Car plants and heavy workshops need to lift, turn and place parts and spot-welding guns too heavy for people, all day and in any attitude. They need a floor-mounted six-axis robot arm, which works behind a fence and is driven from a separate cabinet. We expect to sell 1,500 a year.

The arm replaces machines on existing floor plates, and takes the tools already in use. A 28 mm tool conduit must reach the tool. The arm must hold its load when power fails. If control of the turning base fails, a mechanical stop must catch the loaded arm. Halls are dusty, with weld spatter, at 0 to 45 °C.

| Target | Value |
|---|---|
| Payload at the tool flange | 165 kg (1,620 N) |
| Reach, turning axis to wrist centre | 2,643 mm |
| Travel: base turn, shoulder, elbow | 360°, 120°, 225° |
| Travel: wrist roll, wrist bend, tool turn | 720°, ±110°, 720° |
| Speeds, same order | 95, 95, 95, 100, 100, 160°/s |
| Repeatability | 0.5 mm |
| Stop after the end of base travel | within 15° |
| Mass of the arm | at most 1,450 kg |
| Plan of the fixed base, mating plugs excluded | at most 900 × 750 mm |
| Factory cost without cabinet | at most €26,000 |

| Must mate with | Sizes |
|---|---|
| Floor plate | eight M20, at (±265, ±235) and (±210, ±268) mm from the turning axis |
| Tool | ISO 9409-1-125-6-M10 |
| Cabinet leads | four size 16B hoods: three power, one signal; 200 V motors, 90 V brakes |
| Air | 8 mm hose, 6 bar |

# The design

**What 165 kg does at full stretch**

1. **Link lengths.** The shoulder stands 305 mm ahead of the turning axis and 740 mm up. The lower arm is 1,075 mm long. The forearm's axis lies 250 mm above the elbow, and the wrist centre is 1,275 mm along it. With the arm leaning 75°, reach is 305 + 1,075 sin 75° + √(1,275² + 250²) = 2,643 mm. The tool face is 240 mm further out.

2. **Standing loads.** The payload alone gives:
   - shoulder: 1,620 N × 2.578 m = 4.18 kN m
   - elbow: 1,620 N × 1.539 m = 2.49 kN m
   - wrist bend: 1,620 N × 0.24 m = 0.39 kN m

   With the arm's own weight, I estimate 9.2 kN m at the shoulder.

**Carrying the shoulder's load**

3. **A spring balancer.** A reducer rated at 4,400 N m can't hold 9.2 kN m for long. A counterweight 0.6 m behind the shoulder would need about 830 kg to cancel 4.9 kN m, which breaks the mass limit. So a can with three nested springs hangs between the turret's cheeks and pulls on a 245 mm crank. The rates are 21 + 16 + 10 = 47 N/mm. The pull is 11.6 kN with the arm upright and, 221 mm further out, 22 kN at 75°. There it gives 22 kN × 0.245 m = 5.4 kN m. Over the whole travel I estimate that 4,330 N m is left for the drive at worst.

4. **A motor at the elbow.** Parallel bars from the turret would keep this motor low, but they fold flat within 180°, and the elbow needs 225°. The elbow therefore has its own reducer and motor on its axis.

5. **Wrist motors behind the elbow.** Three 14 kg motors at the wrist would sit about 1.3 m further out and add 42 × 9.81 × 1.3 = 536 N m. The shoulder has 70 N m to spare. They stand behind the elbow instead, and drive three concentric shafts of nominally 60, 38 and 20 mm through the forearm. Bevel gears take the inner two round the bend.

**Six drives from two motor sizes**

6. **Cycloidal reducers.** At 2,883 mm from the turning axis, one arcminute is 0.84 mm, so a plain planetary set with several arcminutes of play is out. Shoulder and elbow share one reducer type, which saves cost. The table takes the lower of motor and reducer, at 85% efficiency.

| Axis | Ratio | Rated / peak, N m | Motor speed at target | Payload's standing torque |
|---|---|---|---|---|
| J1 turn | 172 | 3,100 / 7,750 | 2,720 rpm | none |
| J2 shoulder | 185 | 4,400 / 9,440 | 2,930 rpm | 4,180 N m before arm weight and balancer |
| J3 elbow | 185 | 4,400 / 9,440 | 2,930 rpm | 2,490 N m |
| J4 roll | 168 | 1,000 / 2,500 | 2,800 rpm | 389 N m, wrist bent square |
| J5 bend | 168 | 1,000 / 2,500 | 2,800 rpm | 389 N m |
| J6 tool | 110 | 500 / 1,250 | 2,940 rpm | none at the flange centre |

   All motors run to 3,000 rpm and have brakes that close without power. The reducers' own main bearings carry the joints; the shoulder and the wrist bend have a second bearing on the far side.

**Turning a full circle with cables inside**

7. **Hollow base axis.** Fourteen cables and an air hose rise through a tube of 69.85 mm bore in the J1 reducer, so they twist rather than wind round the base. The J1 motor stands on the turret, so it takes no room in the base's limited plan. It would not fit upright on the base beside the reducer: it is 380 mm long, and the table's ring turns 268 mm above the floor.

8. **A stop that moves.** A fixed stop would cost the width of its lug. Here a lug under the table pushes a slider 45 mm along a slot, which allows 2° past the full turn. The slider then meets a mild steel cup, 32 mm across with a 4.1 mm wall. The moving arm brings 4.2 kJ, but a motor that still drives, at up to 3,000 rpm, makes it 4.2 kJ × (3,000 / 2,720)² + 8.78 kN m × 40 mm / 257 mm = 6.5 kJ, with the motor at its peak torque. I estimate that the cup folds at 165 kN over 40 mm: 6.6 kJ. A 3.3 mm wall would fold at 114 kN over 42 mm and take only 4.8 kJ, and a longer cup that folds at that force would stop the arm only at about 16°. With the top guard off, one screw frees a spent cup. The 165 kN bend the parts around it:
   - slider's nose: 165 kN × 11.5 mm / 3,217 mm³ = 590 MPa; the slider is quenched and tempered, and yields at 650 MPa
   - lug: 165 kN × 12.5 mm / 20,000 mm³ = 103 MPa
   - cup's seat in the base, 31 mm thick and 35 mm at its root: 165 kN × 22.5 mm / 16,300 mm³ = 228 MPa, where common ductile iron yields at 250 MPa; a 26 mm seat would see 309 MPa

   Nose and seat have only about a tenth in hand on an estimated force, so neither is shown to hold. The push also acts 31.5 mm above the cup and tips the slider with 165 kN × 31.5 mm = 5.2 kN m. Nose, lug, slot and seat must be worked out with that couple and a measured folding force.

**Iron near the floor, aluminium far out**

9. **Structure.** Base, table, turret, side plate, lower arm and balancer castings are ductile iron. Elbow housing, forearm and wrist castings are aluminium A356, because their weight acts on the longest levers. The forearm tube is 164 mm across with an 11 mm wall. At the rear end of its slim part the payload gives 1,620 N × 1,095 mm / 189,650 mm³ = 9 MPa at rest. Its strength isn't shown until own weight, acceleration and fatigue at the clamp studs' bosses are worked out.

10. **Two-sided shoulder.** The reducer sits in the right cheek. On the left a bolted side plate carries a pin, on which the arm runs with a self-aligning roller bearing. The reducer alone locates the arm: the pin floats 1 mm endwise and has 0.6 mm of play in its pilot until it is clamped.

**Making**

- Large hollow bodies are sand-cast. Welding them from plate would repeat cutting, fitting and stress relief 1,500 times a year; patterns are paid for once. They need draft of 1.1 to 1.5° on most drawn faces, cores with prints, and 3 mm of stock on most machined faces.
- Sheet covers and brackets are laser-cut and, where needed, folded. They need no dies of their own, but want reliefs at the corners.
- Pins, rod, piston and spacers are turned. Spur gears are hobbed in 16MnCr5 and case-hardened.
- Springs are coiled, ground, peened and preset. Neighbours are wound opposite ways, so they can't interlock.
- Motors, reducers, rolling bearings, seals, connectors, clamps and buffers are bought. A gear maker cuts the bevel gears to drawing.

**Cables and hoses**

- Three coded connectors carry power and brakes, and one carries signals. Power, encoder and brake plugs differ in shell size.
- Every cable that passes J1's tube is gripped below and above it. A rolling loop passes the shoulder, and a hanging loop the elbow.
- The conduit's free loop stands out to the left of the wrist.

**Assembly and service**

1. Fit slider, cups and J1 reducer to the base, then table, centre gear and turret.
2. Fit the J2 drive. Close the balancer in a press and hang it on its right trunnion.
3. Bolt on the lower arm, pin the rod, and add side plate, left pins and J1 motor.
4. Build elbow and forearm together, bolt them to the arm, then add wrist motors and shafts.
5. Build the wrist on a bench, slide it onto the shafts and screw it on from behind.
6. Grease the chambers, fit the harness and covers, and set each axis at its zero marks.

The motors' pinions slide off once an end screw is out. Each gear chamber has a nipple and an outlet plug. Four D cells in the base keep the encoder counts.

**Check against the brief**

| Target | Verdict |
|---|---|
| Payload 165 kg | To be tested: estimated 4,330 of 4,400 N m at the shoulder |
| Reach | Met, 2,643 mm |
| Base, shoulder, elbow travel | Met: 360°, 134°, 253° |
| Roll 720° | Met without the conduit; missed with it, 360°. Is that enough for the buyer's tools? More would take a longer loop, guided round the forearm |
| Bend | Met, ±125° |
| Tool turn 720° | Met without the conduit; to be tested with it |
| Speeds | Met lightly loaded; missed with full load at full reach |
| Repeatability | To be tested |
| Base stop | Not shown: about 11° if the motor still drives, 8° with the motor cut off, but the cup's 6.6 kJ is a guess against 6.5 kJ. Its wall must be set by crush tests; to be tested in both cases |
| Holding without power | Brakes on all six axes, their torque not yet specified: the shoulder's must hold 4,330 N m / 185 = 23.4 N m; to be tested |
| All-day work | Not shown: spring fatigue and the life of reducers, gears and bearings have to be worked out |
| Mass | Met by estimate, 1,300 kg |
| Base plan | Met, about 775 × 660 mm |
| Floor, tool, cabinet, air | Met: eight 24 mm holes at the M20 points, six M10 on 125 mm, four size 16B housings, an 8 mm fitting for 10 bar |
| Tool conduit | Not shown: 28 mm, clamped to the tilting housing, it ends beside the tool flange, about 25 mm behind its face. The last run to the tool isn't in the model yet |
| Dust, spatter, 0 to 45 °C | To be tested |
| Cost | Not costed; served by castings, shared drives and folded covers |

These weak spots stay open:

- The shoulder has only 70 N m in hand, so a load centred more than about 40 mm ahead of the flange must be lighter (70 N m / 1,620 N = 43 mm). How far out are the buyer's tools centred? A full load further out needs a larger shoulder drive.
- Motor torque falls above rated speed, so the controller slows a loaded, stretched arm. At worst, lifting at full speed takes 4,330 N m × 1.66 rad/s / 0.85 = 8.5 kW from a shoulder motor rated at 4.7 kW: will the buyer take the slower lift, or pay for larger motors and amplifiers?
- A crash at speed spends the shoulder and elbow buffers; the lugs behind them are still to be calculated for it.
- A hit on the base stop puts 165 kN sideways on J1's reducer, so its bearing is checked for play before the arm runs again. That load must first be compared with the bearing's static rating.
- Encoders sit on the motors, so they don't see play in gears and splines, which has to be added up against the 0.5 mm.

The longer conduit loop, the larger shoulder motor and the larger shoulder reducer wait for the buyer's word. None is in the model: it has the shorter loop, the 4.7 kW motor and the 4,400 N m reducer.

design.py (build123d, millimetres) builds the pieces and their assembly, and ends with product, the parts list, where each made piece names the folder of its shop programs. Its other words: bodies: what moves as one, the first standing still; joins: how the copies of a body hold; joints: a tree, each at 0 in the pose drawn; loops: pins that close a linkage; couples: gears, screws, belts and cables; followers: pushed along until they touch; springs: their two ends; cables: drawn only; order: each copy with the way it comes from, and how far; show: about six seconds of the product at work; stands: false if it is held, hung or bolted down; mounted: what a wall, door or bench holds; pushed: stays until it is moved on; yearly: how many are made in a year; spec: the ratings, loads, sizes and flows of such a product; drives: what moves each axis; tools: tool points with their payload. Part 1 of 5:

FILE: design.py
"""Six-axis floor-mounted robot arm for 165 kg, with a reach of 2643 mm and a spring balancer on the shoulder."""

import math
from typing import NamedTuple

from build123d import *


# ---------------------------------------------------------------- Axes and pose
# Each link is drawn in its own frame: X forward, Y to the robot's left, Z up.
SHOULDER_X, SHOULDER_Z = 305, 740
ARM_LENGTH, FOREARM_Z, FOREARM_LENGTH, FLANGE_X = 1075, 250, 1275, 240
BASE_HEADING = 240
J1, J2, J3, J4, J5 = -60, -22, -52, 38, 37

BASE = Rot(0, 0, BASE_HEADING)
TURRET = BASE * Rot(0, 0, J1)
ARM = TURRET * Pos(SHOULDER_X, 0, SHOULDER_Z) * Rot(0, J2, 0)
ELBOW = ARM * Pos(0, 0, ARM_LENGTH) * Rot(0, -J3, 0)
WRIST = ELBOW * Pos(FOREARM_LENGTH, 0, FOREARM_Z) * Rot(J4, 0, 0)
HAND = WRIST * Rot(0, -J5, 0)

# ---------------------------------------------------------------- Shop standards
DRAFT, LEAST_DRAFT, STOCK, LEAD_IN = 1.5, 1.1, 3, 0.8
LEAN, PRINT = math.tan(math.radians(LEAST_DRAFT)), 30  # how far a core's print stands out
PUSH, SLIP, PILOT_PLAY, CAN_PLAY = 0.01, 0.04, 0.12, 0.25  # off the shaft
LIGHT_PRESS, PRESS, TUBE_PRESS = 0.012, 0.02, 0.05
PITCH = {3: 0.5, 4: 0.7, 5: 0.8, 6: 1, 8: 1.25, 10: 1.5, 12: 1.75, 16: 2}
CLEARANCE = {3: 3.4, 4: 4.5, 5: 5.5, 6: 6.6, 8: 9, 10: 11, 12: 13.5, 16: 17.5}
HEAD = {3: 5.5, 4: 7, 5: 8.5, 6: 10, 8: 13, 10: 16, 12: 18, 16: 24}  # ISO 4762
SOCKET = {3: 2.5, 4: 3, 5: 4, 6: 5, 8: 6, 10: 8, 12: 10, 16: 14}
COUNTERBORE = {4: 8, 5: 10, 6: 11, 8: 15, 10: 18, 12: 20, 16: 26}
TOOLING_D = 8  # holes by which a casting is held on the machine
FLAT_CORNER = 16
THIN, MEDIUM, THICK, STOUT, HEAVY = 1.52, 3.04, 4.76, 6.35, 12.7  # sheet gauges
DOWEL, CLOCKING_PIN = (12, 24), (6, 16)  # ISO 2338
DOWEL_SLOT, CLOCKING_PLAY = (DOWEL[0] + SLIP, DOWEL[0] + 1), 0.5  # the slot's width and length
ON_FLOOR = (Align.CENTER, Align.CENTER, Align.MIN)


def up(z, x=0, y=0):
    return Plane((x, y, z), (1, 0, 0), (0, 0, 1))


def down(z, x=0, y=0):
    return Plane((x, y, z), (1, 0, 0), (0, 0, -1))


def right(y, x=0, z=0):
    return Plane((x, y, z), (1, 0, 0), (0, -1, 0))


def left(y, x=0, z=0):
    return Plane((x, y, z), (1, 0, 0), (0, 1, 0))


def front(x, y=0, z=0):
    return Plane((x, y, z), (0, 1, 0), (1, 0, 0))


def rear(x, y=0, z=0):
    return Plane((x, y, z), (0, 1, 0), (-1, 0, 0))


def facing_back(face):
    return Plane(face.origin, face.x_dir, -face.z_dir)


def polar(radius, angle):
    return radius * math.cos(math.radians(angle)), radius * math.sin(math.radians(angle))


def circle(d, count, start=0):
    return [polar(d / 2, start + 360 * k / count) for k in range(count)]


def corners(width, height):
    return [(u * width / 2, v * height / 2) for u in (1, -1) for v in (1, -1)]


def flipped(points):
    """The same points, for a face that looks down, left or to the rear."""
    return [(u, -v, *rest) for u, v, *rest in points]


def both_sides(points):
    return [*points, *flipped(points)]


def mirrored(half):
    return [*half, *flipped(half)[::-1]]


CENTRE = [(0, 0)]


# ---------------------------------------------------------------- Machined features
class Seat(NamedTuple):
    """A round face on `floor`, cut from `rise` above it. A fit has a finished wall and a lead-in; `keep` is a spigot left standing."""

    name: str
    floor: Plane
    d: float
    rise: float = STOCK + 1
    fit: bool = False
    keep: float = 0


class Flat(NamedTuple):
    """A face on `floor` within a convex outline."""

    name: str
    floor: Plane
    outline: list
    rise: float = STOCK + 1
    corner: float = FLAT_CORNER


class Undercut(NamedTuple):
    """A circlip's groove in a bore."""

    name: str
    floor: Plane
    d: float
    rise: float


CORD, CORD_WIDTH, CORD_DEPTH = 2.4, 3.175, 1.9


class Channel(NamedTuple):
    """A groove in `face` for an O-ring that is laid along the edge of `outline`, and squeezed by a fifth."""

    name: str
    face: Plane
    outline: Face


class Holes(NamedTuple):
    """Holes down from `face`: tapped if they have a pitch, with a counterbore (d, depth) if one is given."""

    name: str
    face: Plane
    points: list
    d: float
    depth: float
    pitch: float = 0
    through: bool = False
    reamed: bool = False
    counterbore: tuple = ()

    @property
    def drill_d(self):
        return round(self.d - self.pitch - 0.3 * self.reamed + 0.01, 1)

    @property
    def drill_depth(self):
        return self.depth if self.through else self.depth + 2 * self.pitch + 2 * self.reamed


class Slot(NamedTuple):
    """A milled slot with round ends, along x of `face`."""

    name: str
    face: Plane
    width: float
    length: float
    depth: float


def rectangle(length, width):
    return [(length / 2, width / 2), (-length / 2, width / 2), (-length / 2, -width / 2), (length / 2, -width / 2)]


def tapped(name, face, points, m, depth, through=False):
    return Holes(name, face, points, m, depth, PITCH[m], through)


def tooling(face, points, depth):
    return Holes("tooling holes", face, points, TOOLING_D, depth, through=True)


def hole_and_slot(face, near, far):
    """For a piece that goes onto two dowels. The hole locates it; the slot points at the hole, and only keeps the piece from turning."""
    hole, slot, depth = face.from_local_coords(near), face.from_local_coords(far), DOWEL[1] / 2 + 1
    return [Holes("dowel hole", face, [near], DOWEL[0], depth, reamed=True), Slot("dowel slot", Plane(slot, slot - hole, face.z_dir), *DOWEL_SLOT, depth)]


class Bolts(NamedTuple):
    """A pattern of ISO 4762 screws. Its face is the joint face and looks toward the heads, which bear `grip` above it, `sunk` below the surface."""

    points: list
    m: int
    length: float
    grip: float
    sunk: float = 0
    face: Plane = Plane.XY

    def on(self, face):
        return self._replace(face=face)

    def places(self):
        return [self.face.offset(self.grip).location * Pos(*point) for point in self.points]

    def tapped(self, name, through=0):
        depth = through or math.ceil(self.length - self.grip + 2 * PITCH[self.m])
        return tapped(name, self.face, self.points, self.m, depth, bool(through))

    def cleared(self, name):
        top = self.grip + self.sunk
        counterbore = (COUNTERBORE[self.m], self.sunk) if self.sunk else ()
        return Holes(name, self.face.offset(top), self.points, CLEARANCE[self.m], top, through=True, counterbore=counterbore)


def port(name, face, depth):
    """For a grease nipple or a screw plug."""
    return Holes(name, face, CENTRE, 10, depth, 1, through=True)


def zero_mark(face, point=(0, 0)):
    """One of two dimples, on either side of a joint, that stand in line when the axis is at zero."""
    return Holes("zero mark", face, [point], 3, 2)


def key_depths(key):
    """How deep a key (width, height, length) lies in the shaft, and its way in the hub."""
    shaft = {6: 3.5, 8: 4, 10: 5}[key[0]]
    return shaft, key[1] - shaft + 0.3


def cutters(feature):
    if isinstance(feature, Seat):
        wall, spigot, rise = feature.d / 2, feature.keep / 2, feature.rise
        mouth = [(wall, rise - LEAD_IN), (wall + LEAD_IN, rise)] if feature.fit and not spigot else [(wall, rise)]
        nose = [(spigot - LEAD_IN, rise), (spigot, rise - LEAD_IN)] if feature.fit and spigot else [(spigot, rise)]
        return [revolved([(spigot, 0), (wall, 0), *mouth, *nose], feature.floor)]
    if isinstance(feature, Flat):
        return [prism(contour(feature.outline, feature.corner), feature.floor, feature.rise)]
    if isinstance(feature, Undercut):
        return [prism(disc(feature.d), feature.floor, feature.rise)]
    if isinstance(feature, Channel):
        outer, inner = (feature.outline.outer_wire().offset_2d(side * CORD_WIDTH / 2) for side in (1, -1))
        return [prism(Face(outer, [inner]), feature.face.offset(-CORD_DEPTH), CORD_DEPTH + 0.5)]
    if isinstance(feature, Slot):
        return [prism(stadium(feature.length, feature.width), feature.face.offset(-feature.depth), feature.depth + 0.5)]
    wall, floor = feature.d / 2, -feature.drill_depth - feature.through
    steps = [(wall, 0.5)]
    if feature.counterbore:
        steps = [(feature.counterbore[0] / 2, 0.5), (feature.counterbore[0] / 2, -feature.counterbore[1]), (wall, -feature.counterbore[1])]
    if feature.pitch and not feature.through:
        steps += [(wall, -feature.depth), (feature.drill_d / 2, -feature.depth)]
    if feature.reamed:
        steps += [(wall, floor + 0.5), (feature.drill_d / 2, floor + 0.5)]
    hole = revolved([(0, 0.5), *steps, (steps[-1][0], floor), (0, floor)])
    return [feature.face.location * Pos(*point) * hole for point in feature.points]


def machine(features):
    """Cuts the features into the part that is being built: the faces, then the holes."""
    for holes in (False, True):
        if tools := [tool for feature in features if isinstance(feature, Holes) == holes for tool in cutters(feature)]:
            add(tools, mode=Mode.SUBTRACT)


def finished(blank, features):
    with BuildPart() as piece:
        add(blank)
        machine(features)
    return piece.part


# ---------------------------------------------------------------- Modelling helpers
def contour(points, radius=0):
    """A sketch through the corners (u, v) or (u, v, radius)."""
    if sum(a[0] * b[1] - a[1] * b[0] for a, b in zip(points, [*points[1:], points[0]])) < 0:
        points = points[::-1]
    with BuildSketch() as sketch:
        Polygon(*[p[:2] for p in points], align=None)
        for u, v, *own in points:
            if corner := (own[0] if own else radius):
                fillet(sketch.vertices().sort_by_distance((u, v, 0))[0], corner)
    return sketch.sketch


def sector(inner, outer, start, end, radius):
    with BuildSketch() as sketch:
        Circle(outer)
        Circle(inner, mode=Mode.SUBTRACT)
        Polygon((0, 0), *[polar(2 * outer, start + (end - start) * k / 4) for k in range(5)], align=None, mode=Mode.INTERSECT)
        fillet([v for v in sketch.vertices() if min(abs(math.remainder(math.degrees(math.atan2(v.Y, v.X)) - a, 360)) for a in (start, end)) < 0.01], radius)
    return sketch.sketch


def disc(d):
    with BuildSketch() as sketch:
        Circle(d / 2)
    return sketch.sketch


def stadium(length, width):
    with BuildSketch() as sketch:
        SlotOverall(length, width)
    return sketch.sketch


def revolved(profile, plane=Plane.XY):
    """A solid of revolution about the plane's normal, from corners (radius, height) or (radius, height, fillet)."""
    with BuildPart() as solid:
        revolve(Plane.XZ * contour(profile), Axis.Z)
    return solid.part.moved(plane.location)


def solid_of(room, plane):
    """What a bore's profile encloses."""
    return revolved([(0, room[0][1]), *room, (0, room[-1][1])], plane)


def chamfered(profile):
    """The corners of a turned profile, where (radius, height, chamfer) has become two."""
    points = []
    for before, corner, after in zip([profile[-1], *profile], profile, [*profile[1:], profile[0]]):
        if len(corner) == 2:
            points.append(corner)
        else:
            points += [tuple(c + (n - c) * corner[2] / math.dist(corner[:2], near[:2]) for c, n in zip(corner[:2], near)) for near in (before, after)]
    return points


def turned(profile):
    return revolved(chamfered(profile))


def drafted(outline, parting, ahead, behind=0, edge=0, draft=DRAFT):
    """The outline drawn out from the parting plane with draft, ahead of it and behind it, its far edges rounded."""
    with BuildPart() as slab:
        for height, way in ((ahead, 1), (behind, -1)):
            if height:
                with BuildPart(mode=Mode.PRIVATE) as half:
                    extrude(outline, height, (0, 0, 1), taper=draft)
                    if edge:
                        fillet(half.edges().group_by(Axis.Z)[-1], edge)
                add(half.part if way > 0 else half.part.mirror(Plane.XY))
    return slab.part.moved(parting.location)


def prism(outline, plane, height):
    with BuildPart() as solid:
        extrude(plane * outline, height, plane.z_dir)
    return solid.part


def block(x, y, z, radius=0):
    with BuildPart() as solid:
        with Locations((sum(x) / 2, sum(y) / 2, sum(z) / 2)):
            Box(x[1] - x[0], y[1] - y[0], z[1] - z[0])
        if radius:
            fillet(solid.edges(), radius)
    return solid.part


def window(u, v, radius):
    return contour([(u[0], v[0]), (u[1], v[0]), (u[1], v[1]), (u[0], v[1])], radius)


def slab(u, v, parting, reach, radius=0, edge=0):
    """A block with the least draft both ways from the parting; it has the sizes u and v at `reach` from it."""
    lean = reach * LEAN
    return drafted(window((u[0] - lean, u[1] + lean), (v[0] - lean, v[1] + lean), radius), parting, reach, reach, edge, LEAST_DRAFT)


def lug(outline, y, root, tip, edge=0):
    """Stands out along Y from `root` to `tip` with the least draft, and has this outline at `y`."""
    foot = Face(outline.wire().offset_2d(abs(y - root) * LEAN))
    return drafted(foot, right(root), max(root - tip, 0), max(tip - root, 0), edge, LEAST_DRAFT)


def cut(*solids):
    for solid in solids:
        add(solid, mode=Mode.SUBTRACT)


def strip(points, gauge, plane, width, radius=None):
    """Sheet bent along a line of points, at an inner radius of one gauge unless given: the metal lies to the left of the line, and `width` along the plane's normal."""
    inner = radius or gauge
    ways = [(Vector(*b) - Vector(*a)).normalized() for a, b in zip(points, points[1:])]
    near, far = [], []
    for point, before, after in zip(points, [ways[0], *ways], [*ways, ways[-1]]):
        turn = before.cross(after).Z
        across = Vector(0, 0, gauge / (1 + before.dot(after))).cross(before + after)
        near.append((*point, 0 if not turn else inner + gauge if turn > 0 else inner))
        far.append((point[0] + across.X, point[1] + across.Y, 0 if not turn else inner if turn > 0 else inner + gauge))
    return prism(contour(near + far[::-1]), plane, width)


class Gear(NamedTuple):
    """Involute spur teeth, 20 degrees, from z = start to end, one of them on +x."""

    module: float
    teeth: int
    start: float
    end: float

    @property
    def radius(self):
        return self.module * self.teeth / 2

    @property
    def tip(self):
        return self.radius + self.module

    @property
    def backlash(self):
        return 0.05 * self.module


def tooth_gap(gear):
    """The space between two teeth, about +x."""
    pressure = math.radians(20)
    base, root = gear.radius * math.cos(pressure), gear.radius - 1.25 * gear.module

    def flank(radius):
        roll = math.acos(min(base / radius, 1))
        half_tooth = (math.pi * gear.module / 2 - gear.backlash) / 2 / gear.radius + math.tan(pressure) - pressure - math.tan(roll) + roll
        return polar(radius, 180 / gear.teeth - math.degrees(half_tooth))

    foot, top = max(base, root), gear.tip + 0.2
    side = [flank(foot), flank((foot + top) / 2), flank(top)]
    with BuildSketch() as gap:
        with BuildLine():
            ThreePointArc(*side)
            ThreePointArc(*flipped(side))
            Line(side[2], *flipped(side[2:]))
            Polyline(side[0], *(mirrored([flank(root)]) if root < base else []), *flipped(side[:1]))
        make_face()
    return gap.face()


def cut_teeth(gear):
    space = prism(tooth_gap(gear), up(gear.start), gear.end - gear.start)
    with PolarLocations(0, gear.teeth, 180 / gear.teeth):
        add(space, mode=Mode.SUBTRACT)


def in_mesh(wheel, pinion, direction, turn=0):
    """The angle at which a pinion meshes that lies in that direction from a wheel, when the wheel stands at `turn`."""
    return direction + 180 + (direction - turn) * wheel.teeth / pinion.teeth + 180 / pinion.teeth


def keyway_reach(bore, key):
    return bore / 2 + key_depths(key)[1]


def cut_keyway(bore, key, start, end):
    add(block((0, keyway_reach(bore, key)), (-key[0] / 2, key[0] / 2), (start, end)), mode=Mode.SUBTRACT)


def keyseat(d, z, key):
    """On the +x side of a shaft along z."""
    return Slot("keyseat", Plane((d / 2, 0, z), (0, 0, 1), (1, 0, 0)), key[0], key[2], key_depths(key)[0])


def key_place(seat):
    return seat.face.offset(-seat.depth).location


SPLINES, SPLINE_WIDTH, SPLINE_DEPTH, SPLINE_TOOTH = 4, 6, 2.5, 1.75  # straight-sided, centred on the outer diameter
SPLINE_POINT, SPLINE_MOUTH, END_PLAY = 3, 2.2, 0.5  # the shaft's point and the hub's mouth guide each other in
SPLINE_PLAY = 0.14  # between the flanks, off the shaft


def spline_slots(d, start, end):
    """In a shaft along z; their round ends lie beyond `start` and `end`."""
    width = SPLINE_WIDTH + SPLINE_PLAY
    return [Slot("spline", Plane((*polar(d / 2, angle), (start + end) / 2), (0, 0, 1), (*polar(1, angle), 0)), width, end - start + width, SPLINE_DEPTH) for angle in range(0, 360, 360 // SPLINES)]


def spline_bore(d):
    """The section of a hub's bore, with a tooth on +x."""
    with BuildSketch() as bore:
        Circle(d / 2)
        with PolarLocations(d / 2, SPLINES):
            Rectangle(4 * SPLINE_DEPTH, SPLINE_WIDTH, mode=Mode.SUBTRACT)
        Circle(d / 2 - SPLINE_TOOTH)
    return bore.sketch


def cut_spline_socket(d, mouth, floor):
    minor, way = d / 2 - SPLINE_TOOTH, math.copysign(1, floor - mouth)
    cut(prism(spline_bore(d), up(min(mouth, floor)), abs(floor - mouth)), revolved([(0, mouth), (minor + SPLINE_MOUTH, mouth), (minor, mouth + way * SPLINE_MOUTH), (0, mouth + way * SPLINE_MOUTH)]))


# ================================================================ Bought parts
SHAFT_KEY, INPUT_KEY = (6, 6, 16), (8, 7, 25)  # DIN 6885 A
END_WASHER, HEAVY_WASHER = (CLEARANCE[6], 28, THICK), (10.5, 28, 4)  # bore, diameter and thickness; the second is DIN 6340
SHIM, SMALL_SHIM, LARGE_SHIM = 0.5, (20, 28), (25, 35)  # DIN 988; the thickness is picked to give each bevel pair its backlash
# A buffer takes the arm's weight if a brake is released. A crash at speed crushes it, and it is replaced.
BUFFER_D, BUFFER_HEIGHT, BUFFER_STUD = 50, 30, 14


def make_screw(bolts):
    m, length = bolts.m, bolts.length
    with BuildPart() as screw:
        add(turned([(0, -length), (m / 2, -length, 0.1 * m), (m / 2, 0), (HEAD[m] / 2, 0), (HEAD[m] / 2, m, 0.1 * m), (0, m)]))
        with BuildSketch(up(m)):
            RegularPolygon(SOCKET[m] / 2, 6, major_radius=False)
        extrude(amount=-0.55 * m, mode=Mode.SUBTRACT)
    return screw.part


def make_washer(size):
    bore, d, thickness = size
    with BuildPart() as washer:
        with BuildSketch():
            Circle(d / 2)
            Circle(bore / 2, mode=Mode.SUBTRACT)
        extrude(amount=thickness)
    return washer.part


def make_key(size):
    return prism(stadium(size[2], size[0]), Plane.XY, size[1])


def make_dowel(size):
    d, length = size
    return turned([(0, 0), (d / 2, 0, d / 10), (d / 2, length, d / 10), (0, length)])


def make_shim(size):
    bore, rim = size[0] / 2 + 0.02, size[1] / 2
    return revolved([(bore, 0), (rim, 0), (rim, SHIM), (bore, SHIM)])


def add_hexagon(across, z, height):
    add(prism(contour(circle(across / math.cos(math.pi / 6), 6)), up(z), height))


def make_grease_nipple():
    with BuildPart() as nipple:
        add(turned([(0, -5.5), (5, -5.5, 0.6), (5, 1), (2.5, 4.5), (2.5, 5.8), (3.25, 6.8), (3.25, 8), (1.6, 10.5), (0, 10.5)]))
        add_hexagon(11, 0, 3)
    return nipple.part


def make_screw_plug():
    with BuildPart() as plug:
        add(turned([(0, -8), (5, -8, 0.7), (5, 0, 0.5), (0, 0)]))  # its taper thread seals; drawn straight
        with BuildSketch():
            RegularPolygon(2.5, 6, major_radius=False)
        extrude(amount=-4, mode=Mode.SUBTRACT)
    return plug.part


def make_buffer():
    return revolved([(0, -BUFFER_STUD), (5, -BUFFER_STUD), (5, 0), (BUFFER_D / 2, 0), (BUFFER_D / 2, BUFFER_HEIGHT, 3), (0, BUFFER_HEIGHT)])


def buffer_stud(face):
    return tapped("buffer stud", face, CENTRE, 10, BUFFER_STUD + 2.5)


class ORing(NamedTuple):
    """In a face groove, squeezed by a fifth."""

    bore: float
    cord: float

    def groove(self, face):
        return Seat("O-ring groove", face.offset(-0.8 * self.cord), self.bore + 2.8 * self.cord, 0.8 * self.cord, keep=self.bore)


def make_o_ring(ring):
    with BuildPart() as o_ring:
        Torus((ring.bore + ring.cord) / 2, ring.cord / 2)
    return o_ring.part


def make_laid_o_ring(channel):
    path = channel.outline.outer_wire()
    with BuildPart() as o_ring:
        sweep(Plane(path @ 0, z_dir=path % 0) * disc(CORD), path)
    return o_ring.part


class Circlip(NamedTuple):
    """DIN 472 for a bore, DIN 471 for a shaft; drawn sprung into its groove."""

    d: float
    thickness: float
    groove_d: float
    slot: float
    lug: float
    back: float
    gap: float

    @property
    def in_bore(self):
        return self.groove_d > self.d

    def undercut(self, floor):
        return Undercut("circlip groove", floor, self.groove_d, self.slot)


GEAR_CIRCLIP, EYE_CIRCLIP = Circlip(42, 1.75, 44.5, 1.85, 5.9, 4.1, 7), Circlip(62, 2, 65, 2.15, 7.3, 5.5, 8)
NECK_CIRCLIP, PIN_CIRCLIP = Circlip(80, 2.5, 83.5, 2.65, 8.5, 7, 10), Circlip(40, 1.75, 37.5, 1.85, 6, 4.4, 5.6)
STEM_CIRCLIP, HAND_CIRCLIP = Circlip(25, 1.2, 23.9, 1.3, 4.4, 3, 3.5), Circlip(85, 3, 88.5, 3.15, 8.6, 7.2, 11)
SNAP_RING = Circlip(39, 1.5, 40.2, 1.6, 0, 2.3, 6)  # of even section, without lugs


def make_circlip(clip):
    seat, way = clip.groove_d / 2, -1 if clip.in_bore else 1
    lugs = [(side * (clip.gap + clip.lug) / 2, -math.sqrt((seat + way * clip.lug / 2) ** 2 - (clip.gap + clip.lug) ** 2 / 4)) for side in (1, -1)]
    with BuildPart() as ring:
        with BuildSketch():
            edges = [disc(2 * seat), Pos(0, 0.2 * way * clip.back) * disc(2 * (seat + 0.8 * way * clip.back))][::-way]
            add(edges[0])
            add(edges[1], mode=Mode.SUBTRACT)
            with Locations(*lugs):
                Circle(clip.lug / 2 - 0.1)
                Circle(clip.lug / 5, mode=Mode.SUBTRACT)
            Rectangle(clip.gap, 2 * clip.d, align=(Align.CENTER, Align.MAX), mode=Mode.SUBTRACT)
        extrude(amount=clip.thickness)
    return ring.part


def make_snap_ring():
    with BuildPart() as ring:
        with BuildSketch():
            Circle(SNAP_RING.groove_d / 2)
            Circle(SNAP_RING.groove_d / 2 - SNAP_RING.back, mode=Mode.SUBTRACT)
            Rectangle(SNAP_RING.gap, SNAP_RING.d, align=(Align.CENTER, Align.MAX), mode=Mode.SUBTRACT)
        extrude(amount=SNAP_RING.thickness)
    return ring.part


class Clamp(NamedTuple):
    """A rubber-lined ring in two halves, on a stud M10. Two screws close it to `bore`, the size of what it grips; drawn as one."""

    bore: float
    height: float


CLAMP_STUD, CLAMP_WALL, CLAMP_HALF, CLAMP_EAR = 14, 7, 9, 10


def clamp_stud(face):
    return tapped("clamp stud", face, CENTRE, 10, CLAMP_STUD + 2.5)


def make_clamp(clamp):
    inner, outer, ring = clamp.bore / 2, clamp.bore / 2 + CLAMP_WALL, front(0, 0, clamp.height)
    with BuildPart() as holder:
        add(turned([(0, -CLAMP_STUD), (5, -CLAMP_STUD, 0.8), (5, 0), (9, 0), (9, clamp.height - inner - 2.5), (0, clamp.height - inner - 2.5)]))
        add_hexagon(19, 0, 8)
        add(turned([(inner, -CLAMP_HALF), (outer, -CLAMP_HALF, 1), (outer, CLAMP_HALF, 1), (inner, CLAMP_HALF)]).moved(ring.location))
        for side in (1, -1):
            add(prism(window((-7, 7), sorted((side * (inner + 2), side * (outer + CLAMP_EAR))), 3), up(clamp.height - 4), 8))
            add(turned([(0, -9), (2.5, -9, 0.5), (2.5, 0), (4, 0), (4, 7.5, 1), (0, 7.5)]).moved(Pos(0, side * (outer + CLAMP_EAR / 2), clamp.height)))
    return holder.part


class Bearing(NamedTuple):
    """The rings named in `pressed` sit tight. The other one is a push fit, so that no pressing force goes through the balls and they keep their play."""

    name: str
    bore: float
    d: float
    width: float
    grams: int
    pressed: str
    overhang: float = 0  # of the inner ring, on either side
    tighter: float = 0  # in the housing than on the shaft

    @property
    def press(self):
        return PRESS if self.bore > 30 else LIGHT_PRESS

    @property
    def journal(self):
        return (self.bore + (self.press if "inner" in self.pressed else -PUSH)) / 2

    @property
    def seat(self):
        return (self.d + (-self.press - self.tighter if "outer" in self.pressed else PUSH)) / 2


CENTRE_BEARING = Bearing("deep groove ball bearing 61816 C3", 80, 100, 10, 150, "outer")
PIVOT_BEARING = Bearing("sealed spherical roller bearing BS2-2210-2RS C3", 50, 90, 28, 700, "outer")  # it aligns itself as the side plate flexes
BALANCER_BEARING = Bearing("needle roller bearing NA4908-2RS C3", 40, 62, 22, 230, "inner and outer", 0.5, 0.012)  # its rings are pressed on apart, the outer one in a P7 seat
WHEEL_4_BEARING = Bearing("deep groove ball bearing 6014 C3", 70, 110, 20, 600, "inner")
WHEEL_5_BEARING = Bearing("deep groove ball bearing 61910-2RS C3", 50, 72, 12, 130, "inner")
WHEEL_6_BEARING = Bearing("deep groove ball bearing 61906-2RS C3", 30, 47, 9, 50, "inner")
NECK_BEARING = Bearing("deep groove ball bearing 6010 C3", 50, 80, 16, 260, "inner")
HAND_BEARING = Bearing("deep groove ball bearing 61912 C4", 60, 85, 13, 190, "outer", tighter=0.03)  # an R7 seat, which in aluminium stays tight up to 75 C
GEAR_BEARING = Bearing("deep groove ball bearing 6004 C3", 20, 42, 12, 70, "inner")  # on a k6 journal
STEM_BEARING = Bearing("deep groove ball bearing 61805 C3", 25, 37, 7, 22, "inner")
NEEDLE_CUP = Bearing("drawn cup needle bearing HK3220", 32, 39, 20, 43, "outer")  # in an N6 seat


def race(bearing):
    return bearing.bore / 2 + (4 if "needle" in bearing.name else (bearing.d - bearing.bore) / 6)


def raceway(bearing, play):
    """The groove that the balls or barrel rollers run in, from bottom to top; needles have none."""
    land, side = race(bearing) + play, bearing.width / 4 + play
    return [] if "needle" in bearing.name else [(land, side), (land - 1, side + 1), (land - 1, bearing.width - side - 1), (land, bearing.width - side)]


def make_inner_ring(bearing):
    bore, start, end, lead = bearing.bore / 2, -bearing.overhang, bearing.width + bearing.overhang, [LEAD_IN] * bool(bearing.overhang)
    return turned([(bore, start, 0.6), (race(bearing), start, *lead), *raceway(bearing, 0), (race(bearing), end, *lead), (bore, end, 0.6)])


def make_outer_ring(bearing):
    """With the rolling elements, which stand back from both faces."""
    inner, land, rim, width = race(bearing) + 0.02, (bearing.d + bearing.bore) / 2 - race(bearing), bearing.d / 2, bearing.width
    return turned([(inner, 0.5), (land, 0.5), (land, 0), (rim, 0, 0.6), (rim, width, 0.6), (land, width), (land, width - 0.5), (inner, width - 0.5), *raceway(bearing, 0.02)[::-1]])


def make_needle_cup():
    """Its seat closes the needles down to F8."""
    bore, rim, width = (NEEDLE_CUP.bore + 0.03) / 2, NEEDLE_CUP.d / 2, NEEDLE_CUP.width
    return turned([(bore, 0), (rim, 0, 0.6), (rim, width, 0.6), (bore, width)])


class Seal(NamedTuple):
    """A lip seal with its back on z = 0; the lip is drawn into its shaft."""

    bore: float
    d: float
    width: float


TUBE_SEAL, SHAFT_SEAL, WIPER, SEALING_CAP = Seal(80, 100, 10), Seal(60, 80, 8), Seal(38, 48, 7), Seal(0, 55, 7)


def make_seal(seal):
    lip, rim, width, heel = seal.bore / 2 - 0.2, seal.d / 2, seal.width, (seal.d - seal.bore) / 10
    return turned([(lip + heel, 0), (rim, 0, 0.6), (rim, width, 0.3), (rim - heel, width), (rim - heel, 3), (lip + 2 * heel, 3), (lip + 2 * heel, width - 1), (lip + heel, width - 1), (lip, width - 3), (lip + heel, 3)])


def make_sealing_cap():
    rim, width = SEALING_CAP.d / 2, SEALING_CAP.width
    return turned([(0, width), (rim, width, 0.3), (rim, 0, 0.7), (rim - 2.5, 0), (rim - 2.5, width - 2), (0, width - 2)])


# ---------------------------------------------------------------- Servo motors
class Socket(NamedTuple):
    """Each circuit has its own size of shell, so that no plug fits another's socket."""

    d: float
    pitch: float

    @property
    def size(self):
        return self.d / POWER.d


POWER, ENCODER, BRAKE, SOCKET_LENGTH = Socket(28, 1.5), Socket(23, 1), Socket(17, 1), 14


class Motor(NamedTuple):
    """An AC servo motor: the flange face on z = 0, the shaft toward +z, its sockets on +x."""

    name: str
    torque: float
    grams: int
    width: float
    body: float
    cap: float
    cap_width: float
    pilot: float
    shaft_d: float
    shaft: float
    key: tuple
    end_thread: int
    screws: Bolts
    o_ring: ORing

    @property
    def keyseat(self):
        return keyseat(self.shaft_d, self.shaft - 5 - self.key[2] / 2, self.key)

    @property
    def shaft_end(self):
        return tapped("shaft end", up(self.shaft), CENTRE, self.end_thread, 2.4 * self.end_thread)

    @property
    def sockets(self):
        """A small motor's brake is fed through its power socket."""
        side = Plane((self.width / 2, 0, 0), (0, 0, 1), (1, 0, 0))
        faces = {POWER: side.shift_origin((self.width / 2, 0, 36 - self.body)), ENCODER: side.offset((self.cap_width - self.width) / 2).shift_origin((self.cap_width / 2, 0, -self.body - self.cap / 2))}
        return faces | ({BRAKE: side.shift_origin((self.width / 2, 0, -35))} if self.width > 150 else {})

    def bolts(self, mount):
        return self.screws.on(facing_back(mount))

    def seat(self, name, mount, depth):
        face = facing_back(mount)
        return Seat(f"{name} pilot", face.offset(-depth), self.pilot, depth, fit=True)


LARGE_MOTOR = Motor("AC servo motor 4.7 kW 200 V, 30 Nm at 1500 rpm, up to 3000 rpm, with brake and absolute encoder", 30, 36000,
                    174, 330, 50, 164, 114.3, 35, 70, (10, 8, 50), 10, Bolts(circle(200, 4, 45), 12, 35, 15), ORing(120, 2))
SMALL_MOTOR = Motor("AC servo motor 1.9 kW 200 V, 9 Nm at 2000 rpm, up to 3000 rpm, with brake and absolute encoder", 9, 14000,
                    130, 245, 48, 110, 110, 24, 58, (8, 7, 32), 6, Bolts(circle(145, 4, 45), 8, 25, 14), ORing(115, 2))
MOTOR_PILOT, MOTOR_WALL, BRAKE_LENGTH, CAP_WALL, CAP_STEP = 5, 12, 45, 3, 2


def octagon(across):
    return contour(circle(across / math.cos(math.pi / 8), 8, 22.5), 4)


def add_socket(socket, plane):
    with Locations(plane.offset(-2)):
        Box(socket.d + 6, socket.d + 6, 4, align=ON_FLOOR)
        Cylinder(socket.d / 2, SOCKET_LENGTH + 2, align=ON_FLOOR)


def make_motor(motor):
    """The case with its stator."""
    pilot = (motor.pilot - SLIP) / 2
    with BuildPart() as case:
        add(prism(contour(rectangle(motor.width, motor.width), 14), down(0), motor.screws.grip))
        add(prism(octagon(motor.width), down(0), motor.body))
        add(turned([(0, 0), (pilot, 0), (pilot, MOTOR_PILOT, LEAD_IN), (0, MOTOR_PILOT)]))
        for depth in (0.22 * motor.body, 0.8 * motor.body):  # where the end shields meet the stator
            cut(prism(octagon(motor.width + 2) - octagon(motor.width - 2), down(-depth), 1))
        for socket in motor.sockets.keys() - {ENCODER}:
            add_socket(socket, motor.sockets[socket])
        with Locations(up(MOTOR_WALL - motor.body)):
            Cylinder(0.4 * motor.width, BRAKE_LENGTH, align=ON_FLOOR, mode=Mode.SUBTRACT)
            Cylinder(0.26 * motor.width + 0.5, motor.body - 3 * MOTOR_WALL, align=ON_FLOOR, mode=Mode.SUBTRACT)
        Cylinder(motor.shaft_d / 2 + 0.03, 3 * motor.body, mode=Mode.SUBTRACT)
        machine([motor.bolts(Plane.XY).cleared("flange holes"), motor.o_ring.groove(Plane.XY)])
    return case.part


def make_rotor(motor):
    shaft, core, tail = motor.shaft_d / 2, 0.26 * motor.width, -motor.body - 10
    start, end = MOTOR_WALL + BRAKE_LENGTH + 0.1 - motor.body, -2 * MOTOR_WALL - 0.1
    with BuildPart() as rotor:
        add(turned([(0, tail), (shaft, tail), (shaft, start), (core, start), (core, end), (shaft, end), (shaft, motor.shaft, 1), (0, motor.shaft)]))
        machine([motor.keyseat, motor.shaft_end])
    return rotor.part


def make_brake(motor):
    start, bore, rim = MOTOR_WALL - motor.body, motor.shaft_d / 2 + 0.2, 0.4 * motor.width  # spring-applied, released by 90 V
    return turned([(bore, start), (rim, start), (rim, start + BRAKE_LENGTH), (bore, start + BRAKE_LENGTH)])


def make_encoder(motor):
    rim, bore, face = 0.3 * motor.width, motor.shaft_d / 2 + 0.2, -motor.body  # absolute, serial
    return turned([(0, face - 30), (rim, face - 30, 2), (rim, face), (bore, face), (bore, face - 10.5), (0, face - 10.5)])


def make_encoder_cap(motor):
    """Ribbed round its foot and stepped at its crown, with a screw in each of four corners."""
    face, half, flat = down(-motor.body), motor.cap_width / 2, motor.cap_width * math.tan(math.pi / 8)
    corner_screws = circle(motor.cap_width - 20, 4, 45)
    with BuildPart() as cap:
        add(prism(octagon(motor.cap_width), face, motor.cap - CAP_STEP))
        chamfer(cap.edges().group_by(Axis.Z)[0], 2)
        add(prism(octagon(motor.cap_width - 10), face, motor.cap))
        add(prism(octagon(motor.width - 2), face, 4))
        with BuildSketch(face):
            with PolarLocations(half, 7, 45, 315), GridLocations(1, flat / 4, 1, 4):
                Rectangle(7, 2.5)
        extrude(amount=0.4 * motor.cap)
        add_socket(ENCODER, motor.sockets[ENCODER])
        cut(prism(octagon(motor.cap_width - 2 * CAP_WALL), face, motor.cap - CAP_STEP - CAP_WALL))
        with BuildSketch(face.offset(motor.cap)):
            Circle(5)
            with Locations(*corner_screws):
                Circle(2.8)
                Circle(2.2, mode=Mode.SUBTRACT)
                RegularPolygon(1.2, 6)
        extrude(amount=-1.2, mode=Mode.SUBTRACT)
    return cap.part


PLUG_RING = 20


def plug_outlet(socket, straight):
    bend = 20 * socket.size
    return up(PLUG_RING + 48 * socket.size) if straight else front(bend + 42 * socket.size, 0, PLUG_RING + 2 + bend)


def make_plug(socket, straight):
    """The coupling ring, the shell and the cable clamp."""
    bore, size, outlet, shell = socket.d / 2, socket.size, plug_outlet(socket, straight), disc(socket.d + 2 * socket.size)
    with BuildPart() as plug:
        add(turned([(bore, 2), (19 * size, 2, 1), (19 * size, PLUG_RING + 2, 1), (0, PLUG_RING + 2), (0, SOCKET_LENGTH), (bore, SOCKET_LENGTH)]))
        if straight:
            add(prism(shell, up(PLUG_RING), 24 * size))
        else:
            revolve(up(PLUG_RING + 2) * shell, Axis((20 * size, 0, PLUG_RING + 2), (0, 1, 0)), 90)
            add(prism(shell, outlet.offset(-42 * size), 18 * size))
        with Locations(outlet):
            add(turned([(0, -26 * size), (17 * size, -26 * size, 1), (17 * size, -14 * size, 1), (12 * size, -14 * size), (12 * size, 0, 1), (0, 0)]))
    return plug.part


# ---------------------------------------------------------------- Reducers
class Reducer(NamedTuple):
    """A two-stage cycloidal reducer with its own main bearings. The carrier's face lies on z = 0; the case's flange seats `seat` behind it."""

    kind: str
    torque: float
    ratio: float
    grams: int
    flange_d: float
    body_d: float
    carrier_d: float
    seat: float
    length: float
    input_d: float
    case_screws: Bolts
    carrier_screws: list
    case_ring: ORing
    carrier_ring: ORing
    case_pin: tuple
    carrier_pin: tuple
    way_r: float  # where the grease passes through

    @property
    def name(self):
        return f"{self.kind} reducer {self.torque} Nm, {self.ratio}:1"

    def case_bolts(self, face):
        return self.case_screws.on(face.offset(-self.seat))

    def housing_cuts(self, face, margin=40):
        """What the case needs, for a carrier face on `face`."""
        seat = face.offset(-self.seat)
        return [
            Seat("reducer face", seat, self.flange_d + margin),
            Seat("reducer bore", seat.offset(-SPIGOT - 1), self.body_d, SPIGOT + 1, fit=True),
            pin_hole(seat, self.case_pin),
            self.case_bolts(face).tapped("reducer case screws"),
        ]

    def carrier_cuts(self, face, depth):
        return [Seat("carrier seat", facing_back(face), self.carrier_d, depth, fit=True), pin_hole(facing_back(face), *flipped([self.carrier_pin]))]

    def grease_ways(self, face, depth):
        return Holes("grease ways", face, circle(2 * self.way_r, 3, 90), GREASE_WAY, depth, through=True)


def pin_seat(face, point):
    """In a reducer, for the pin that clocks it to its link."""
    return Holes("clocking pin", face, [point], CLOCKING_PIN[0], CLOCKING_PIN[1] / 2, reamed=True)


def pin_hole(face, point):
    """In the link. The pilot centres the reducer and the screws' grip carries the torque, so the pin has play; the axis is set at its zero marks."""
    return Holes("clocking pin", face, [point], CLOCKING_PIN[0] + CLOCKING_PLAY, CLOCKING_PIN[1] / 2 + 1)


def clusters(angles, grip):
    """Six M12 and two M16 on each of the carrier's posts."""
    rows = [flipped([polar(d / 2, angle + offset) for angle in angles for offset in offsets]) for d, offsets in ((270, (-29, -17.4, -5.8, 5.8, 17.4, 29)), (210, (-9, 9)))]
    return [Bolts(rows[0], 12, grip + 22, grip), Bolts(rows[1], 16, grip + 22, grip)]


POSTS, HEAD_GRIP = (90, 210, 330), 23
J1_REDUCER = Reducer("hollow-shaft cycloidal", 3100, 35.6, 78000, 440, 370, 330, 77, 120, 110, Bolts(circle(410, 24), 12, 50, 28), [Bolts(circle(280, 18), 16, 60, 31, 18)],
                     ORing(376, 3), ORing(305, 3), polar(205, 7.5), polar(140, 10), 100)
MAIN_REDUCER = Reducer("cycloidal", 4400, 185, 58000, 394, 326, 300, 75, 125, 52, Bolts(circle(360, 24), 12, 45, 22), clusters(POSTS, HEAD_GRIP),
                       ORing(332, 3), ORing(175, 3), polar(180, 7.5), polar(135, 90), 80)
J4_REDUCER = Reducer("hollow-shaft cycloidal", 1000, 53, 19000, 244, 180, 194, 82, 107, 70, Bolts(circle(218, 12, 15), 8, 50, 32), [Bolts(circle(116, 12, 15), 10, 110, 84, 11)],
                     ORing(184, 2), ORing(140, 2), polar(109, 0), polar(84, 0), 45)
J5_REDUCER = Reducer("cycloidal", 1000, 36, 12500, 230, 186, 170, 45, 66, 25, Bolts(circle(210, 12, 15), 8, 35, 18), [Bolts(circle(140, 12, 15), 10, 30, 12, 11)],
                     ORing(190, 2), ORing(80, 2), polar(105, 0), polar(70, 0), 30)
J6_REDUCER = Reducer("cycloidal", 500, 53, 6500, 180, 142, 124, 40, 58, 20, Bolts(circle(164, 12, 15), 6, 30, 16), [Bolts(circle(100, 12, 15), 8, 25, 11, 9)],
                     ORing(146, 2), ORing(60, 2), polar(82, 90), polar(50, 180), 22)
CARRIER_PROUD, CASE_FLOOR, SPIGOT, REDUCER_PLAY, J4_CASE_FLANGE = 10, 12, 12, 0.05, 72
TUBE_END_D, CABLE_TUBE_BORE, INPUT_SHOULDER, GREASE_WAY, GREASE_GAP = 78, 69.85, 2, 8, 3
J1_DRAIN = down(-J1_REDUCER.length, 0, J1_REDUCER.way_r)
# J4's screws are turned round, so that a straight driver reaches them: its case is tapped and open at the back, and its carrier is drilled through.
J4_CASE_HOLES = [J4_REDUCER.case_screws.on(down(-J4_REDUCER.seat)).tapped("case screws")]
J4_CARRIER_HOLES = [J4_REDUCER.carrier_screws[0].on(down(0)).cleared("carrier holes")]


def carrier_outline(reducer, play):
    rim, back, face = (reducer.carrier_d - PILOT_PLAY) / 2 + play, 3 - reducer.seat - play, 1 if play else 0
    with BuildPart() as carrier:
        add(turned([(0, back), (rim, back), (rim, face, LEAD_IN), (0, face)]))
        add(prism(disc(reducer.body_d - 44 + 2 * play), down(-1), reducer.length - CASE_FLOOR - 1 + play))
    return carrier.part


def input_collar(reducer, play=0):
    return prism(disc(reducer.input_d + 8 + 2 * play), up(2 * CASE_FLOOR - reducer.length - play), 3 + 2 * play)


def case_holes(reducer):
    if reducer is J4_REDUCER:
        return J4_CASE_HOLES
    floor = port("drain", J1_DRAIN, CASE_FLOOR) if reducer is J1_REDUCER else reducer.grease_ways(down(-reducer.length), CASE_FLOOR)
    return [reducer.case_bolts(Plane.XY).cleared("case holes"), floor]


def carrier_holes(reducer):
    return J4_CARRIER_HOLES if reducer is J4_REDUCER else [screws.tapped("carrier screws") for screws in reducer.carrier_screws]


def make_reducer_case(reducer, hole=0):
    body, flange, seat, bottom = (reducer.body_d - PILOT_PLAY) / 2, reducer.flange_d / 2, -reducer.seat, -reducer.length
    top = seat + (J4_CASE_FLANGE if reducer is J4_REDUCER else reducer.case_screws.grip)
    with BuildPart() as case:
        add(turned([(0, bottom), (body - 7, bottom, 1), (body - 7, seat - SPIGOT), (body, seat - SPIGOT, LEAD_IN), (body, seat), (flange, seat, 1), (flange, top, 1), (0, top)]))
        add(prism(disc(2 * body), up(seat), reducer.seat - CARRIER_PROUD))
        cut(carrier_outline(reducer, REDUCER_PLAY), prism(disc(hole or reducer.input_d + 2 * REDUCER_PLAY), down(0), reducer.length))
        machine([*case_holes(reducer), pin_seat(down(seat), *flipped([reducer.case_pin])), reducer.case_ring.groove(down(seat))])
    return case.part

def make_carrier(reducer):
    depth, recess = reducer.length - CASE_FLOOR, 2 * reducer.way_r + GREASE_WAY + 4
    recesses = [Seat("grease recess", face.offset(-GREASE_GAP), recess, GREASE_GAP) for face in (up(0), down(-depth))]
    with BuildPart() as carrier:
        add(carrier_outline(reducer, 0))
        cut(prism(disc(reducer.input_d + 2 * REDUCER_PLAY), down(0), reducer.length), input_collar(reducer, REDUCER_PLAY))
        machine([*carrier_holes(reducer), pin_seat(Plane.XY, reducer.carrier_pin), reducer.carrier_ring.groove(Plane.XY), *recesses, reducer.grease_ways(Plane.XY, depth)])
    return carrier.part


def input_keyseat(reducer, tail, key):
    return keyseat(reducer.input_d, 2 + key[2] / 2 - reducer.length - tail, key)


def make_shaft_input(reducer, tail, key, *holes):
    """An input gear whose k6 shaft stands out of the case, with a shoulder for the thrust of its bevel gear."""
    rim, start = (reducer.input_d + LIGHT_PRESS) / 2, -reducer.length - tail
    with BuildPart() as gear:
        add([turned([(0, start), (rim, start, LEAD_IN), (rim, -4, 1), (0, -4)]), input_collar(reducer)])
        add(prism(disc(reducer.input_d + 8), up(-reducer.length - INPUT_SHOULDER), INPUT_SHOULDER - REDUCER_PLAY))
        machine([input_keyseat(reducer, tail, key), *holes])
    return gear.part


# ---------------------------------------------------------------- Bevel gears
class Bevel(NamedTuple):
    """A straight bevel gear: the cone's apex at the origin, the back face on z = `back`, a tooth and the keyway on +x."""

    teeth: int
    mate: int
    face: float
    back: float
    hub_d: float
    bore: float
    screwed: bool = False  # a light fit, clamped by an end screw; else it is pressed on


BEVEL_MODULE = 2
BEVEL_NOSE, BEVEL_SHAFT_END = 19.5, 21  # from the apex: the end washer bears on the gear's nose, and stays off the shaft
BEVEL_SCREW = Bolts(CENTRE, 6, 20, BEVEL_SHAFT_END - BEVEL_NOSE + THICK, face=down(BEVEL_SHAFT_END))


def add_bevel(bevel):
    cone, slant = math.atan2(bevel.teeth, bevel.mate), BEVEL_MODULE * math.hypot(bevel.teeth, bevel.mate) / 2
    small, rim = 1 - bevel.face / slant, -2.25 * BEVEL_MODULE

    def at(size, height):
        return size * (slant * math.sin(cone) + height * math.cos(cone)), size * (slant * math.cos(cone) - height * math.sin(cone))

    toe, heel = at(small, rim), at(1, rim)
    add(revolved([(0, toe[1]), toe, at(small, BEVEL_MODULE), at(1, BEVEL_MODULE), heel, (bevel.hub_d / 2, heel[1] + 1), (bevel.hub_d / 2, bevel.back), (0, bevel.back)]))
    back_cone = Plane((0, 0, slant / math.cos(cone)), (math.cos(cone), 0, -math.sin(cone)), (math.sin(cone), 0, math.cos(cone)))
    gap = back_cone * tooth_gap(Gear(BEVEL_MODULE, bevel.teeth / math.cos(cone), 0, 0))
    space = Solid.make_loft([gap.outer_wire().scale(size, about=(0, 0, 0)) for size in (small - 0.03, 1.01)], True)
    with PolarLocations(0, bevel.teeth, 180 / bevel.teeth):
        add(space, mode=Mode.SUBTRACT)


def make_bevel(bevel, key):
    """Its hub ends a shim short of the mounting distance."""
    bore, back = (bevel.bore - (0 if bevel.screwed else 0.03)) / 2, bevel.back - SHIM
    with BuildPart() as gear:
        add_bevel(bevel._replace(back=back))
        if bevel.screwed:
            add(prism(disc(END_WASHER[1] + 1), up(BEVEL_NOSE), back - BEVEL_NOSE))
        cut(turned([(0, 0), (bore, 0), (bore, back - LEAD_IN), (bore + LEAD_IN, back), (0, back)]))
        cut_keyway(bevel.bore, key, 0, bevel.back)
    return gear.part


def bevel_mesh(bevel, turn):
    """The angle of the mate, when this gear stands at `turn`; each has its +x along the other's axis."""
    return (180 - turn * bevel.teeth) / bevel.mate


# ================================================================ Base
FOOT_SIZE, FOOT_CORNER, FOOT_TOP, SOLE = 610, 25, 35, 4
ANCHOR_D, ANCHORS = 24, [*corners(530, 470), *corners(420, 536)]  # for M20
LOCATING_D, LOCATING_HOLES = 12, corners(486, 514)
BASE_TOP, BASE_SIDE, BASE_REAR, REAR_TOP, REAR_STEP = 200, 292, -415, 178, -275
BASE_PLAN = [(275, 150), (215, 150), (170, 200), (170, 300), (-170, 300), (-170, 225), (-215, 195), (-290, 195), (-355, 268), (-425, 275)]
BASE_ROOM = [(250, 128), (203, 128), (148, 192), (148, 274), (-148, 274), (-148, 237), (-208, 174), (-298, 174), (-366, 250), (-400, 250)]
BASE_FLOOR, BASE_CEILING, RIM_TOP = 18, 184, 262
REAR_WINDOW, SIDE_WINDOW, HATCH = ((-243, 243), (26, 152)), ((-105, 105), (65, 150)), ((-392, -305), (-110, 110))
RIB_Y, COVER_X, PAD_TOP = 50, 306, 184
POST_Y, POST_X, GUARD_FOOT, GUARD_PAD = (237, 277), -362, REAR_TOP + 3, ((-409, -359), (142, 183))
POST_FACES = [Plane((-389, side * POST_Y[1], SOLE), (0, -side * LEAN, 1), (0, side, LEAN)) for side in (1, -1)]
COVER_LEAN = Pos(COVER_X, 0, SOLE) * Rot(0, -LEAST_DRAFT, 0) * Pos(-COVER_X, 0, -SOLE)  # the front cover follows the draft of its ribs
J1_FACE = up(BASE_TOP + J1_REDUCER.seat)
PANEL_FACE, LEFT_FACE, RIGHT_FACE = rear(BASE_REAR), left(BASE_SIDE), right(-BASE_SIDE)
J1_CASE_SCREWS = J1_REDUCER.case_bolts(J1_FACE)
PANEL_SCREWS = Bolts(flipped([(y, z) for y in (-257, 0, 257) for z in (15, 163)]), 8, 16, STOUT, face=PANEL_FACE)
GUARD_SCREWS = Bolts(both_sides([(-385, 164)]), 8, 16, MEDIUM, face=up(GUARD_FOOT))
FRONT_COVER_SCREWS = Bolts([(y, 108) for y in (-RIB_Y, RIB_Y)], 8, 16, MEDIUM, face=front(COVER_X))
RIB_SCREWS = FRONT_COVER_SCREWS.on(Plane(COVER_LEAN * FRONT_COVER_SCREWS.face.location))
SIDE_COVER_SCREWS = Bolts(flipped([(x, z) for x in (-130, 130) for z in (55, 170)]), 8, 16, MEDIUM, face=LEFT_FACE)
BATTERY_Z = 115
BATTERY_COVER_SCREWS = Bolts([(x, BATTERY_Z + z) for x, z in corners(218, 90)], 6, 12, THIN, face=RIGHT_FACE)
HOLDER_SCREWS = Bolts([(x, BATTERY_Z + z) for x, z in corners(120, 100)], 5, 16, 6, face=RIGHT_FACE)
BATTERY_LEAD = (0, BATTERY_Z + 55)
EARTH_AT, LUG_THICKNESS = (-345, -40), 1  # on a bare spot of the floor, under the hatch
EARTH_SCREW = Bolts([EARTH_AT], 6, 12, LUG_THICKNESS, face=up(BASE_FLOOR))
BASE_CLAMP, BASE_CLAMP_AT = Clamp(41, 47), (-130, 0)
# J1's hard stop: a lug under the table pushes a slider along its slot in the base, so that the axis makes a full turn and 2 degrees more each way.
# There the slider meets a crush cup, which folds and stops the loaded arm at full reach and speed, even if the motor still drives.
# A crushed cup is unscrewed and drawn out to the rear, once the top guard is off.
SLIDER_X, SLIDER_FLOOR, SLIDER_BAR, SLIDER_HALF, SLIDER_NOSE, STOP_LUG = -257, 223.5, (38.1, 63.5), 27, 32, 40
SLIDER_TRAVEL, SLOT_WIDTH = (SLIDER_NOSE + STOP_LUG) / 2 + 9, 39
CRUSH_D, CRUSH_WALL, CRUSH_LENGTH, CRUSH_BOTTOM, CRUSH_Z = 32, 4.1, 71, 8, 246
SLOT_END = SLIDER_HALF + SLIDER_TRAVEL
ABUTMENT = (SLOT_END + CRUSH_LENGTH, SLOT_END + CRUSH_LENGTH + 31)  # its two faces
STOP_BLOCK_X, BAY_X = (-288, -205), (-310, -232)
CRUSH_SEATS = [left(ABUTMENT[0], SLIDER_X, CRUSH_Z), right(-ABUTMENT[0], SLIDER_X, CRUSH_Z)]
CRUSH_SCREWS = [Bolts(CENTRE, 8, 40, ABUTMENT[1] - ABUTMENT[0], face=face) for face in CRUSH_SEATS]
CRUSH_CUP = [(0, 0), (CRUSH_D / 2, 0, 1), (CRUSH_D / 2, CRUSH_LENGTH, 0.5), (CRUSH_D / 2 - CRUSH_WALL, CRUSH_LENGTH, 0.5), (CRUSH_D / 2 - CRUSH_WALL, CRUSH_BOTTOM), (0, CRUSH_BOTTOM)]
CRUSH_THREAD = tapped("cup screw", down(0), CENTRE, CRUSH_SCREWS[0].m, CRUSH_BOTTOM, through=True)


def rear_step(x, z):
    return prism(contour([(-500, z), (x, z, 8), (x + 4, 300), (-500, 300)]), right(400), 800)


def base_room():
    """With the reducer's bore and the hatch, each drawn out into a print."""
    with BuildPart() as room:
        add(drafted(contour(mirrored(BASE_ROOM), 12), up(BASE_FLOOR), BASE_CEILING - BASE_FLOOR, edge=8))
        cut(rear_step(REAR_STEP + 20, REAR_TOP - 20), turned([(0, 160), (222, 160, 5), (232, BASE_TOP), (0, BASE_TOP)]))
        add(drafted(disc(J1_REDUCER.body_d - 2 * STOCK), up(155), RIM_TOP - 155, draft=LEAST_DRAFT))
        add(drafted(window(*HATCH, 20), up(REAR_TOP - 22), 22 + PRINT))
    return room.part


def base_windows():
    return [drafted(window(*REAR_WINDOW, 12), front(BASE_REAR - 1), 40), drafted(window(*SIDE_WINDOW, 20), right(BASE_SIDE + 1), 40)]


def stop_block():
    top, root, reach = down(RIM_TOP + 1), REAR_TOP - 10, ABUTMENT[1] + STOCK + 2
    depth = RIM_TOP + 1 - SLIDER_FLOOR - STOCK
    pockets = [window((SLIDER_X - SLOT_WIDTH / 2 + STOCK, SLIDER_X + SLOT_WIDTH / 2 - STOCK), (-SLOT_END - 10, SLOT_END + 10), 6),
               *[window(BAY_X, sorted((side * (SLOT_END - 4), side * (ABUTMENT[0] - STOCK))), 8) for side in (1, -1)]]
    return drafted(window(STOP_BLOCK_X, (-reach, reach), 8), up(root), RIM_TOP - root, draft=LEAST_DRAFT) - prism(disc(480), up(root), 100), [drafted(pocket, top, depth) for pocket in pockets]


def base_casting():
    reach, corner, (abutments, pockets) = FOOT_SIZE / 2, FOOT_SIZE / 2 - FOOT_CORNER, stop_block()
    with BuildPart() as base:
        add(drafted(contour(mirrored(BASE_PLAN), 14), up(SOLE), BASE_TOP - SOLE, edge=6))
        cut(rear_step(REAR_STEP, REAR_TOP))
        for side in (1, -1):
            add(drafted(window((BASE_REAR - 15, POST_X), sorted(side * y for y in POST_Y), 6), up(SOLE), PAD_TOP - SOLE, draft=LEAST_DRAFT))
            add(drafted(window(GUARD_PAD[0], sorted(side * y for y in GUARD_PAD[1]), 8), up(REAR_TOP), GUARD_FOOT - REAR_TOP, draft=30))
            add(drafted(window((260, COVER_X), (side * RIB_Y - 14, side * RIB_Y + 14), 3), up(SOLE), 130 - SOLE, draft=LEAST_DRAFT))
        add(block((BASE_REAR, 400), (-BASE_SIDE, BASE_SIDE), (-50, 300)), mode=Mode.INTERSECT)
        add(drafted(contour(mirrored([(reach, corner), (corner, reach), (-corner, reach), (-reach, corner)]), 8), up(SOLE), FOOT_TOP - SOLE, edge=4))
        for x, y in corners(2 * 237, 2 * 237):
            add(drafted(contour(rectangle(112, 112), 30), down(SOLE, x, y), SOLE + STOCK))
        add(revolved([(0, BASE_TOP - 10), (255, BASE_TOP - 10), (253, RIM_TOP, 5), (230, RIM_TOP, 5), (228, BASE_TOP + STOCK), (0, BASE_TOP + STOCK)]))
        add(abutments)
        cut(*pockets, base_room(), *base_windows())
    return base.part


def across_stop(name, x, y, floor):
    """A face of each abutment."""
    return [Flat(name, up(floor), [(x[0], side * y[0]), (x[1], side * y[0]), (x[1], side * y[1]), (x[0], side * y[1])], RIM_TOP - floor + 0.5, 8.5) for side in (1, -1)]


BASE_CUTS = [
    *[Flat("foot pad", down(0, x, y), rectangle(130, 130)) for x, y in corners(2 * 237, 2 * 237)],
    Holes("anchor holes", down(0), ANCHORS, ANCHOR_D, FOOT_TOP, through=True),
    Holes("locating holes", down(0), LOCATING_HOLES, LOCATING_D, FOOT_TOP, through=True),
    tooling(down(SOLE), corners(200, 200), BASE_FLOOR - SOLE),
    *J1_REDUCER.housing_cuts(J1_FACE, 10),
    Flat("stop slot", up(SLIDER_FLOOR, SLIDER_X), rectangle(SLOT_WIDTH, 2 * ABUTMENT[0] - 8), RIM_TOP - SLIDER_FLOOR + 0.5),
    *across_stop("cup seat", (BAY_X[0], BAY_X[1] - 1), (ABUTMENT[0] - 20, ABUTMENT[0]), SLIDER_FLOOR),
    *across_stop("screw face", (BAY_X[0], STOP_BLOCK_X[1] + 12), (ABUTMENT[1], ABUTMENT[1] + 20), CRUSH_Z - 12),
    *[screws.cleared("cup screws") for screws in CRUSH_SCREWS],
    zero_mark(rear(STOP_BLOCK_X[0] + 1.5, 0, RIM_TOP - 5)),
    tapped("accessory holes", up(PAD_TOP), both_sides([(-401, 256), (-378, 256)]), 10, 18),
    *[tapped("post holes", face, [(45, 0), (135, 0)], 8, 14) for face in POST_FACES],
    PANEL_SCREWS.tapped("panel screws"),
    GUARD_SCREWS.tapped("guard screws"),
    RIB_SCREWS.tapped("front cover screws"),
    SIDE_COVER_SCREWS.tapped("side cover screws"),
    BATTERY_COVER_SCREWS.tapped("battery cover screws"),
    HOLDER_SCREWS.tapped("battery holder screws"),
    tapped("earth screw", down(SOLE), flipped([EARTH_AT]), EARTH_SCREW.m, BASE_FLOOR - SOLE, through=True),
    tapped("clamp stud", down(SOLE), flipped([BASE_CLAMP_AT]), 10, BASE_FLOOR - SOLE, through=True),
    Holes("battery lead hole", RIGHT_FACE, [BATTERY_LEAD], 12, 26, through=True),
]


def make_base():
    return finished(base_casting(), BASE_CUTS)


def slider_blank():
    width, height = SLIDER_BAR
    return block((SLIDER_X - width / 2, SLIDER_X + width / 2), (-SLIDER_HALF, SLIDER_HALF), (SLIDER_FLOOR, SLIDER_FLOOR + height))


SLIDER_SHOULDER = RIM_TOP + 4
SLIDER_CUTS = [Seat("nose", up(SLIDER_SHOULDER, SLIDER_X), 80, SLIDER_FLOOR + SLIDER_BAR[1] - SLIDER_SHOULDER, fit=True, keep=SLIDER_NOSE)]


def make_stop_slider():
    """It only rests in its greased slot, under the table, whose lug passes close over its shoulders and keeps it from tipping."""
    return finished(slider_blank(), SLIDER_CUTS)


def make_crush_cup():
    return finished(turned(CRUSH_CUP), [CRUSH_THREAD])


LUG_LENGTH, LUG_BARREL = 26.5, 6.7


def make_earth_lug():
    """The wire leaves along +x."""
    with BuildPart() as lug:
        with BuildSketch():
            Circle(6)
            Rectangle(15, 5, align=(Align.MIN, Align.CENTER))
            Circle(3.2, mode=Mode.SUBTRACT)
        extrude(amount=LUG_THICKNESS)
        add(prism(disc(LUG_BARREL), rear(LUG_LENGTH, 0, LUG_BARREL / 2 + 0.1), 13.5))
    return lug.part


# ---------------------------------------------------------------- Connector panel and covers
CONNECTOR_Y, CONNECTOR_Z, CONNECTOR_WINDOW = (200, 133, -133, -200), 85, (35, 86)  # size 16B cut-out
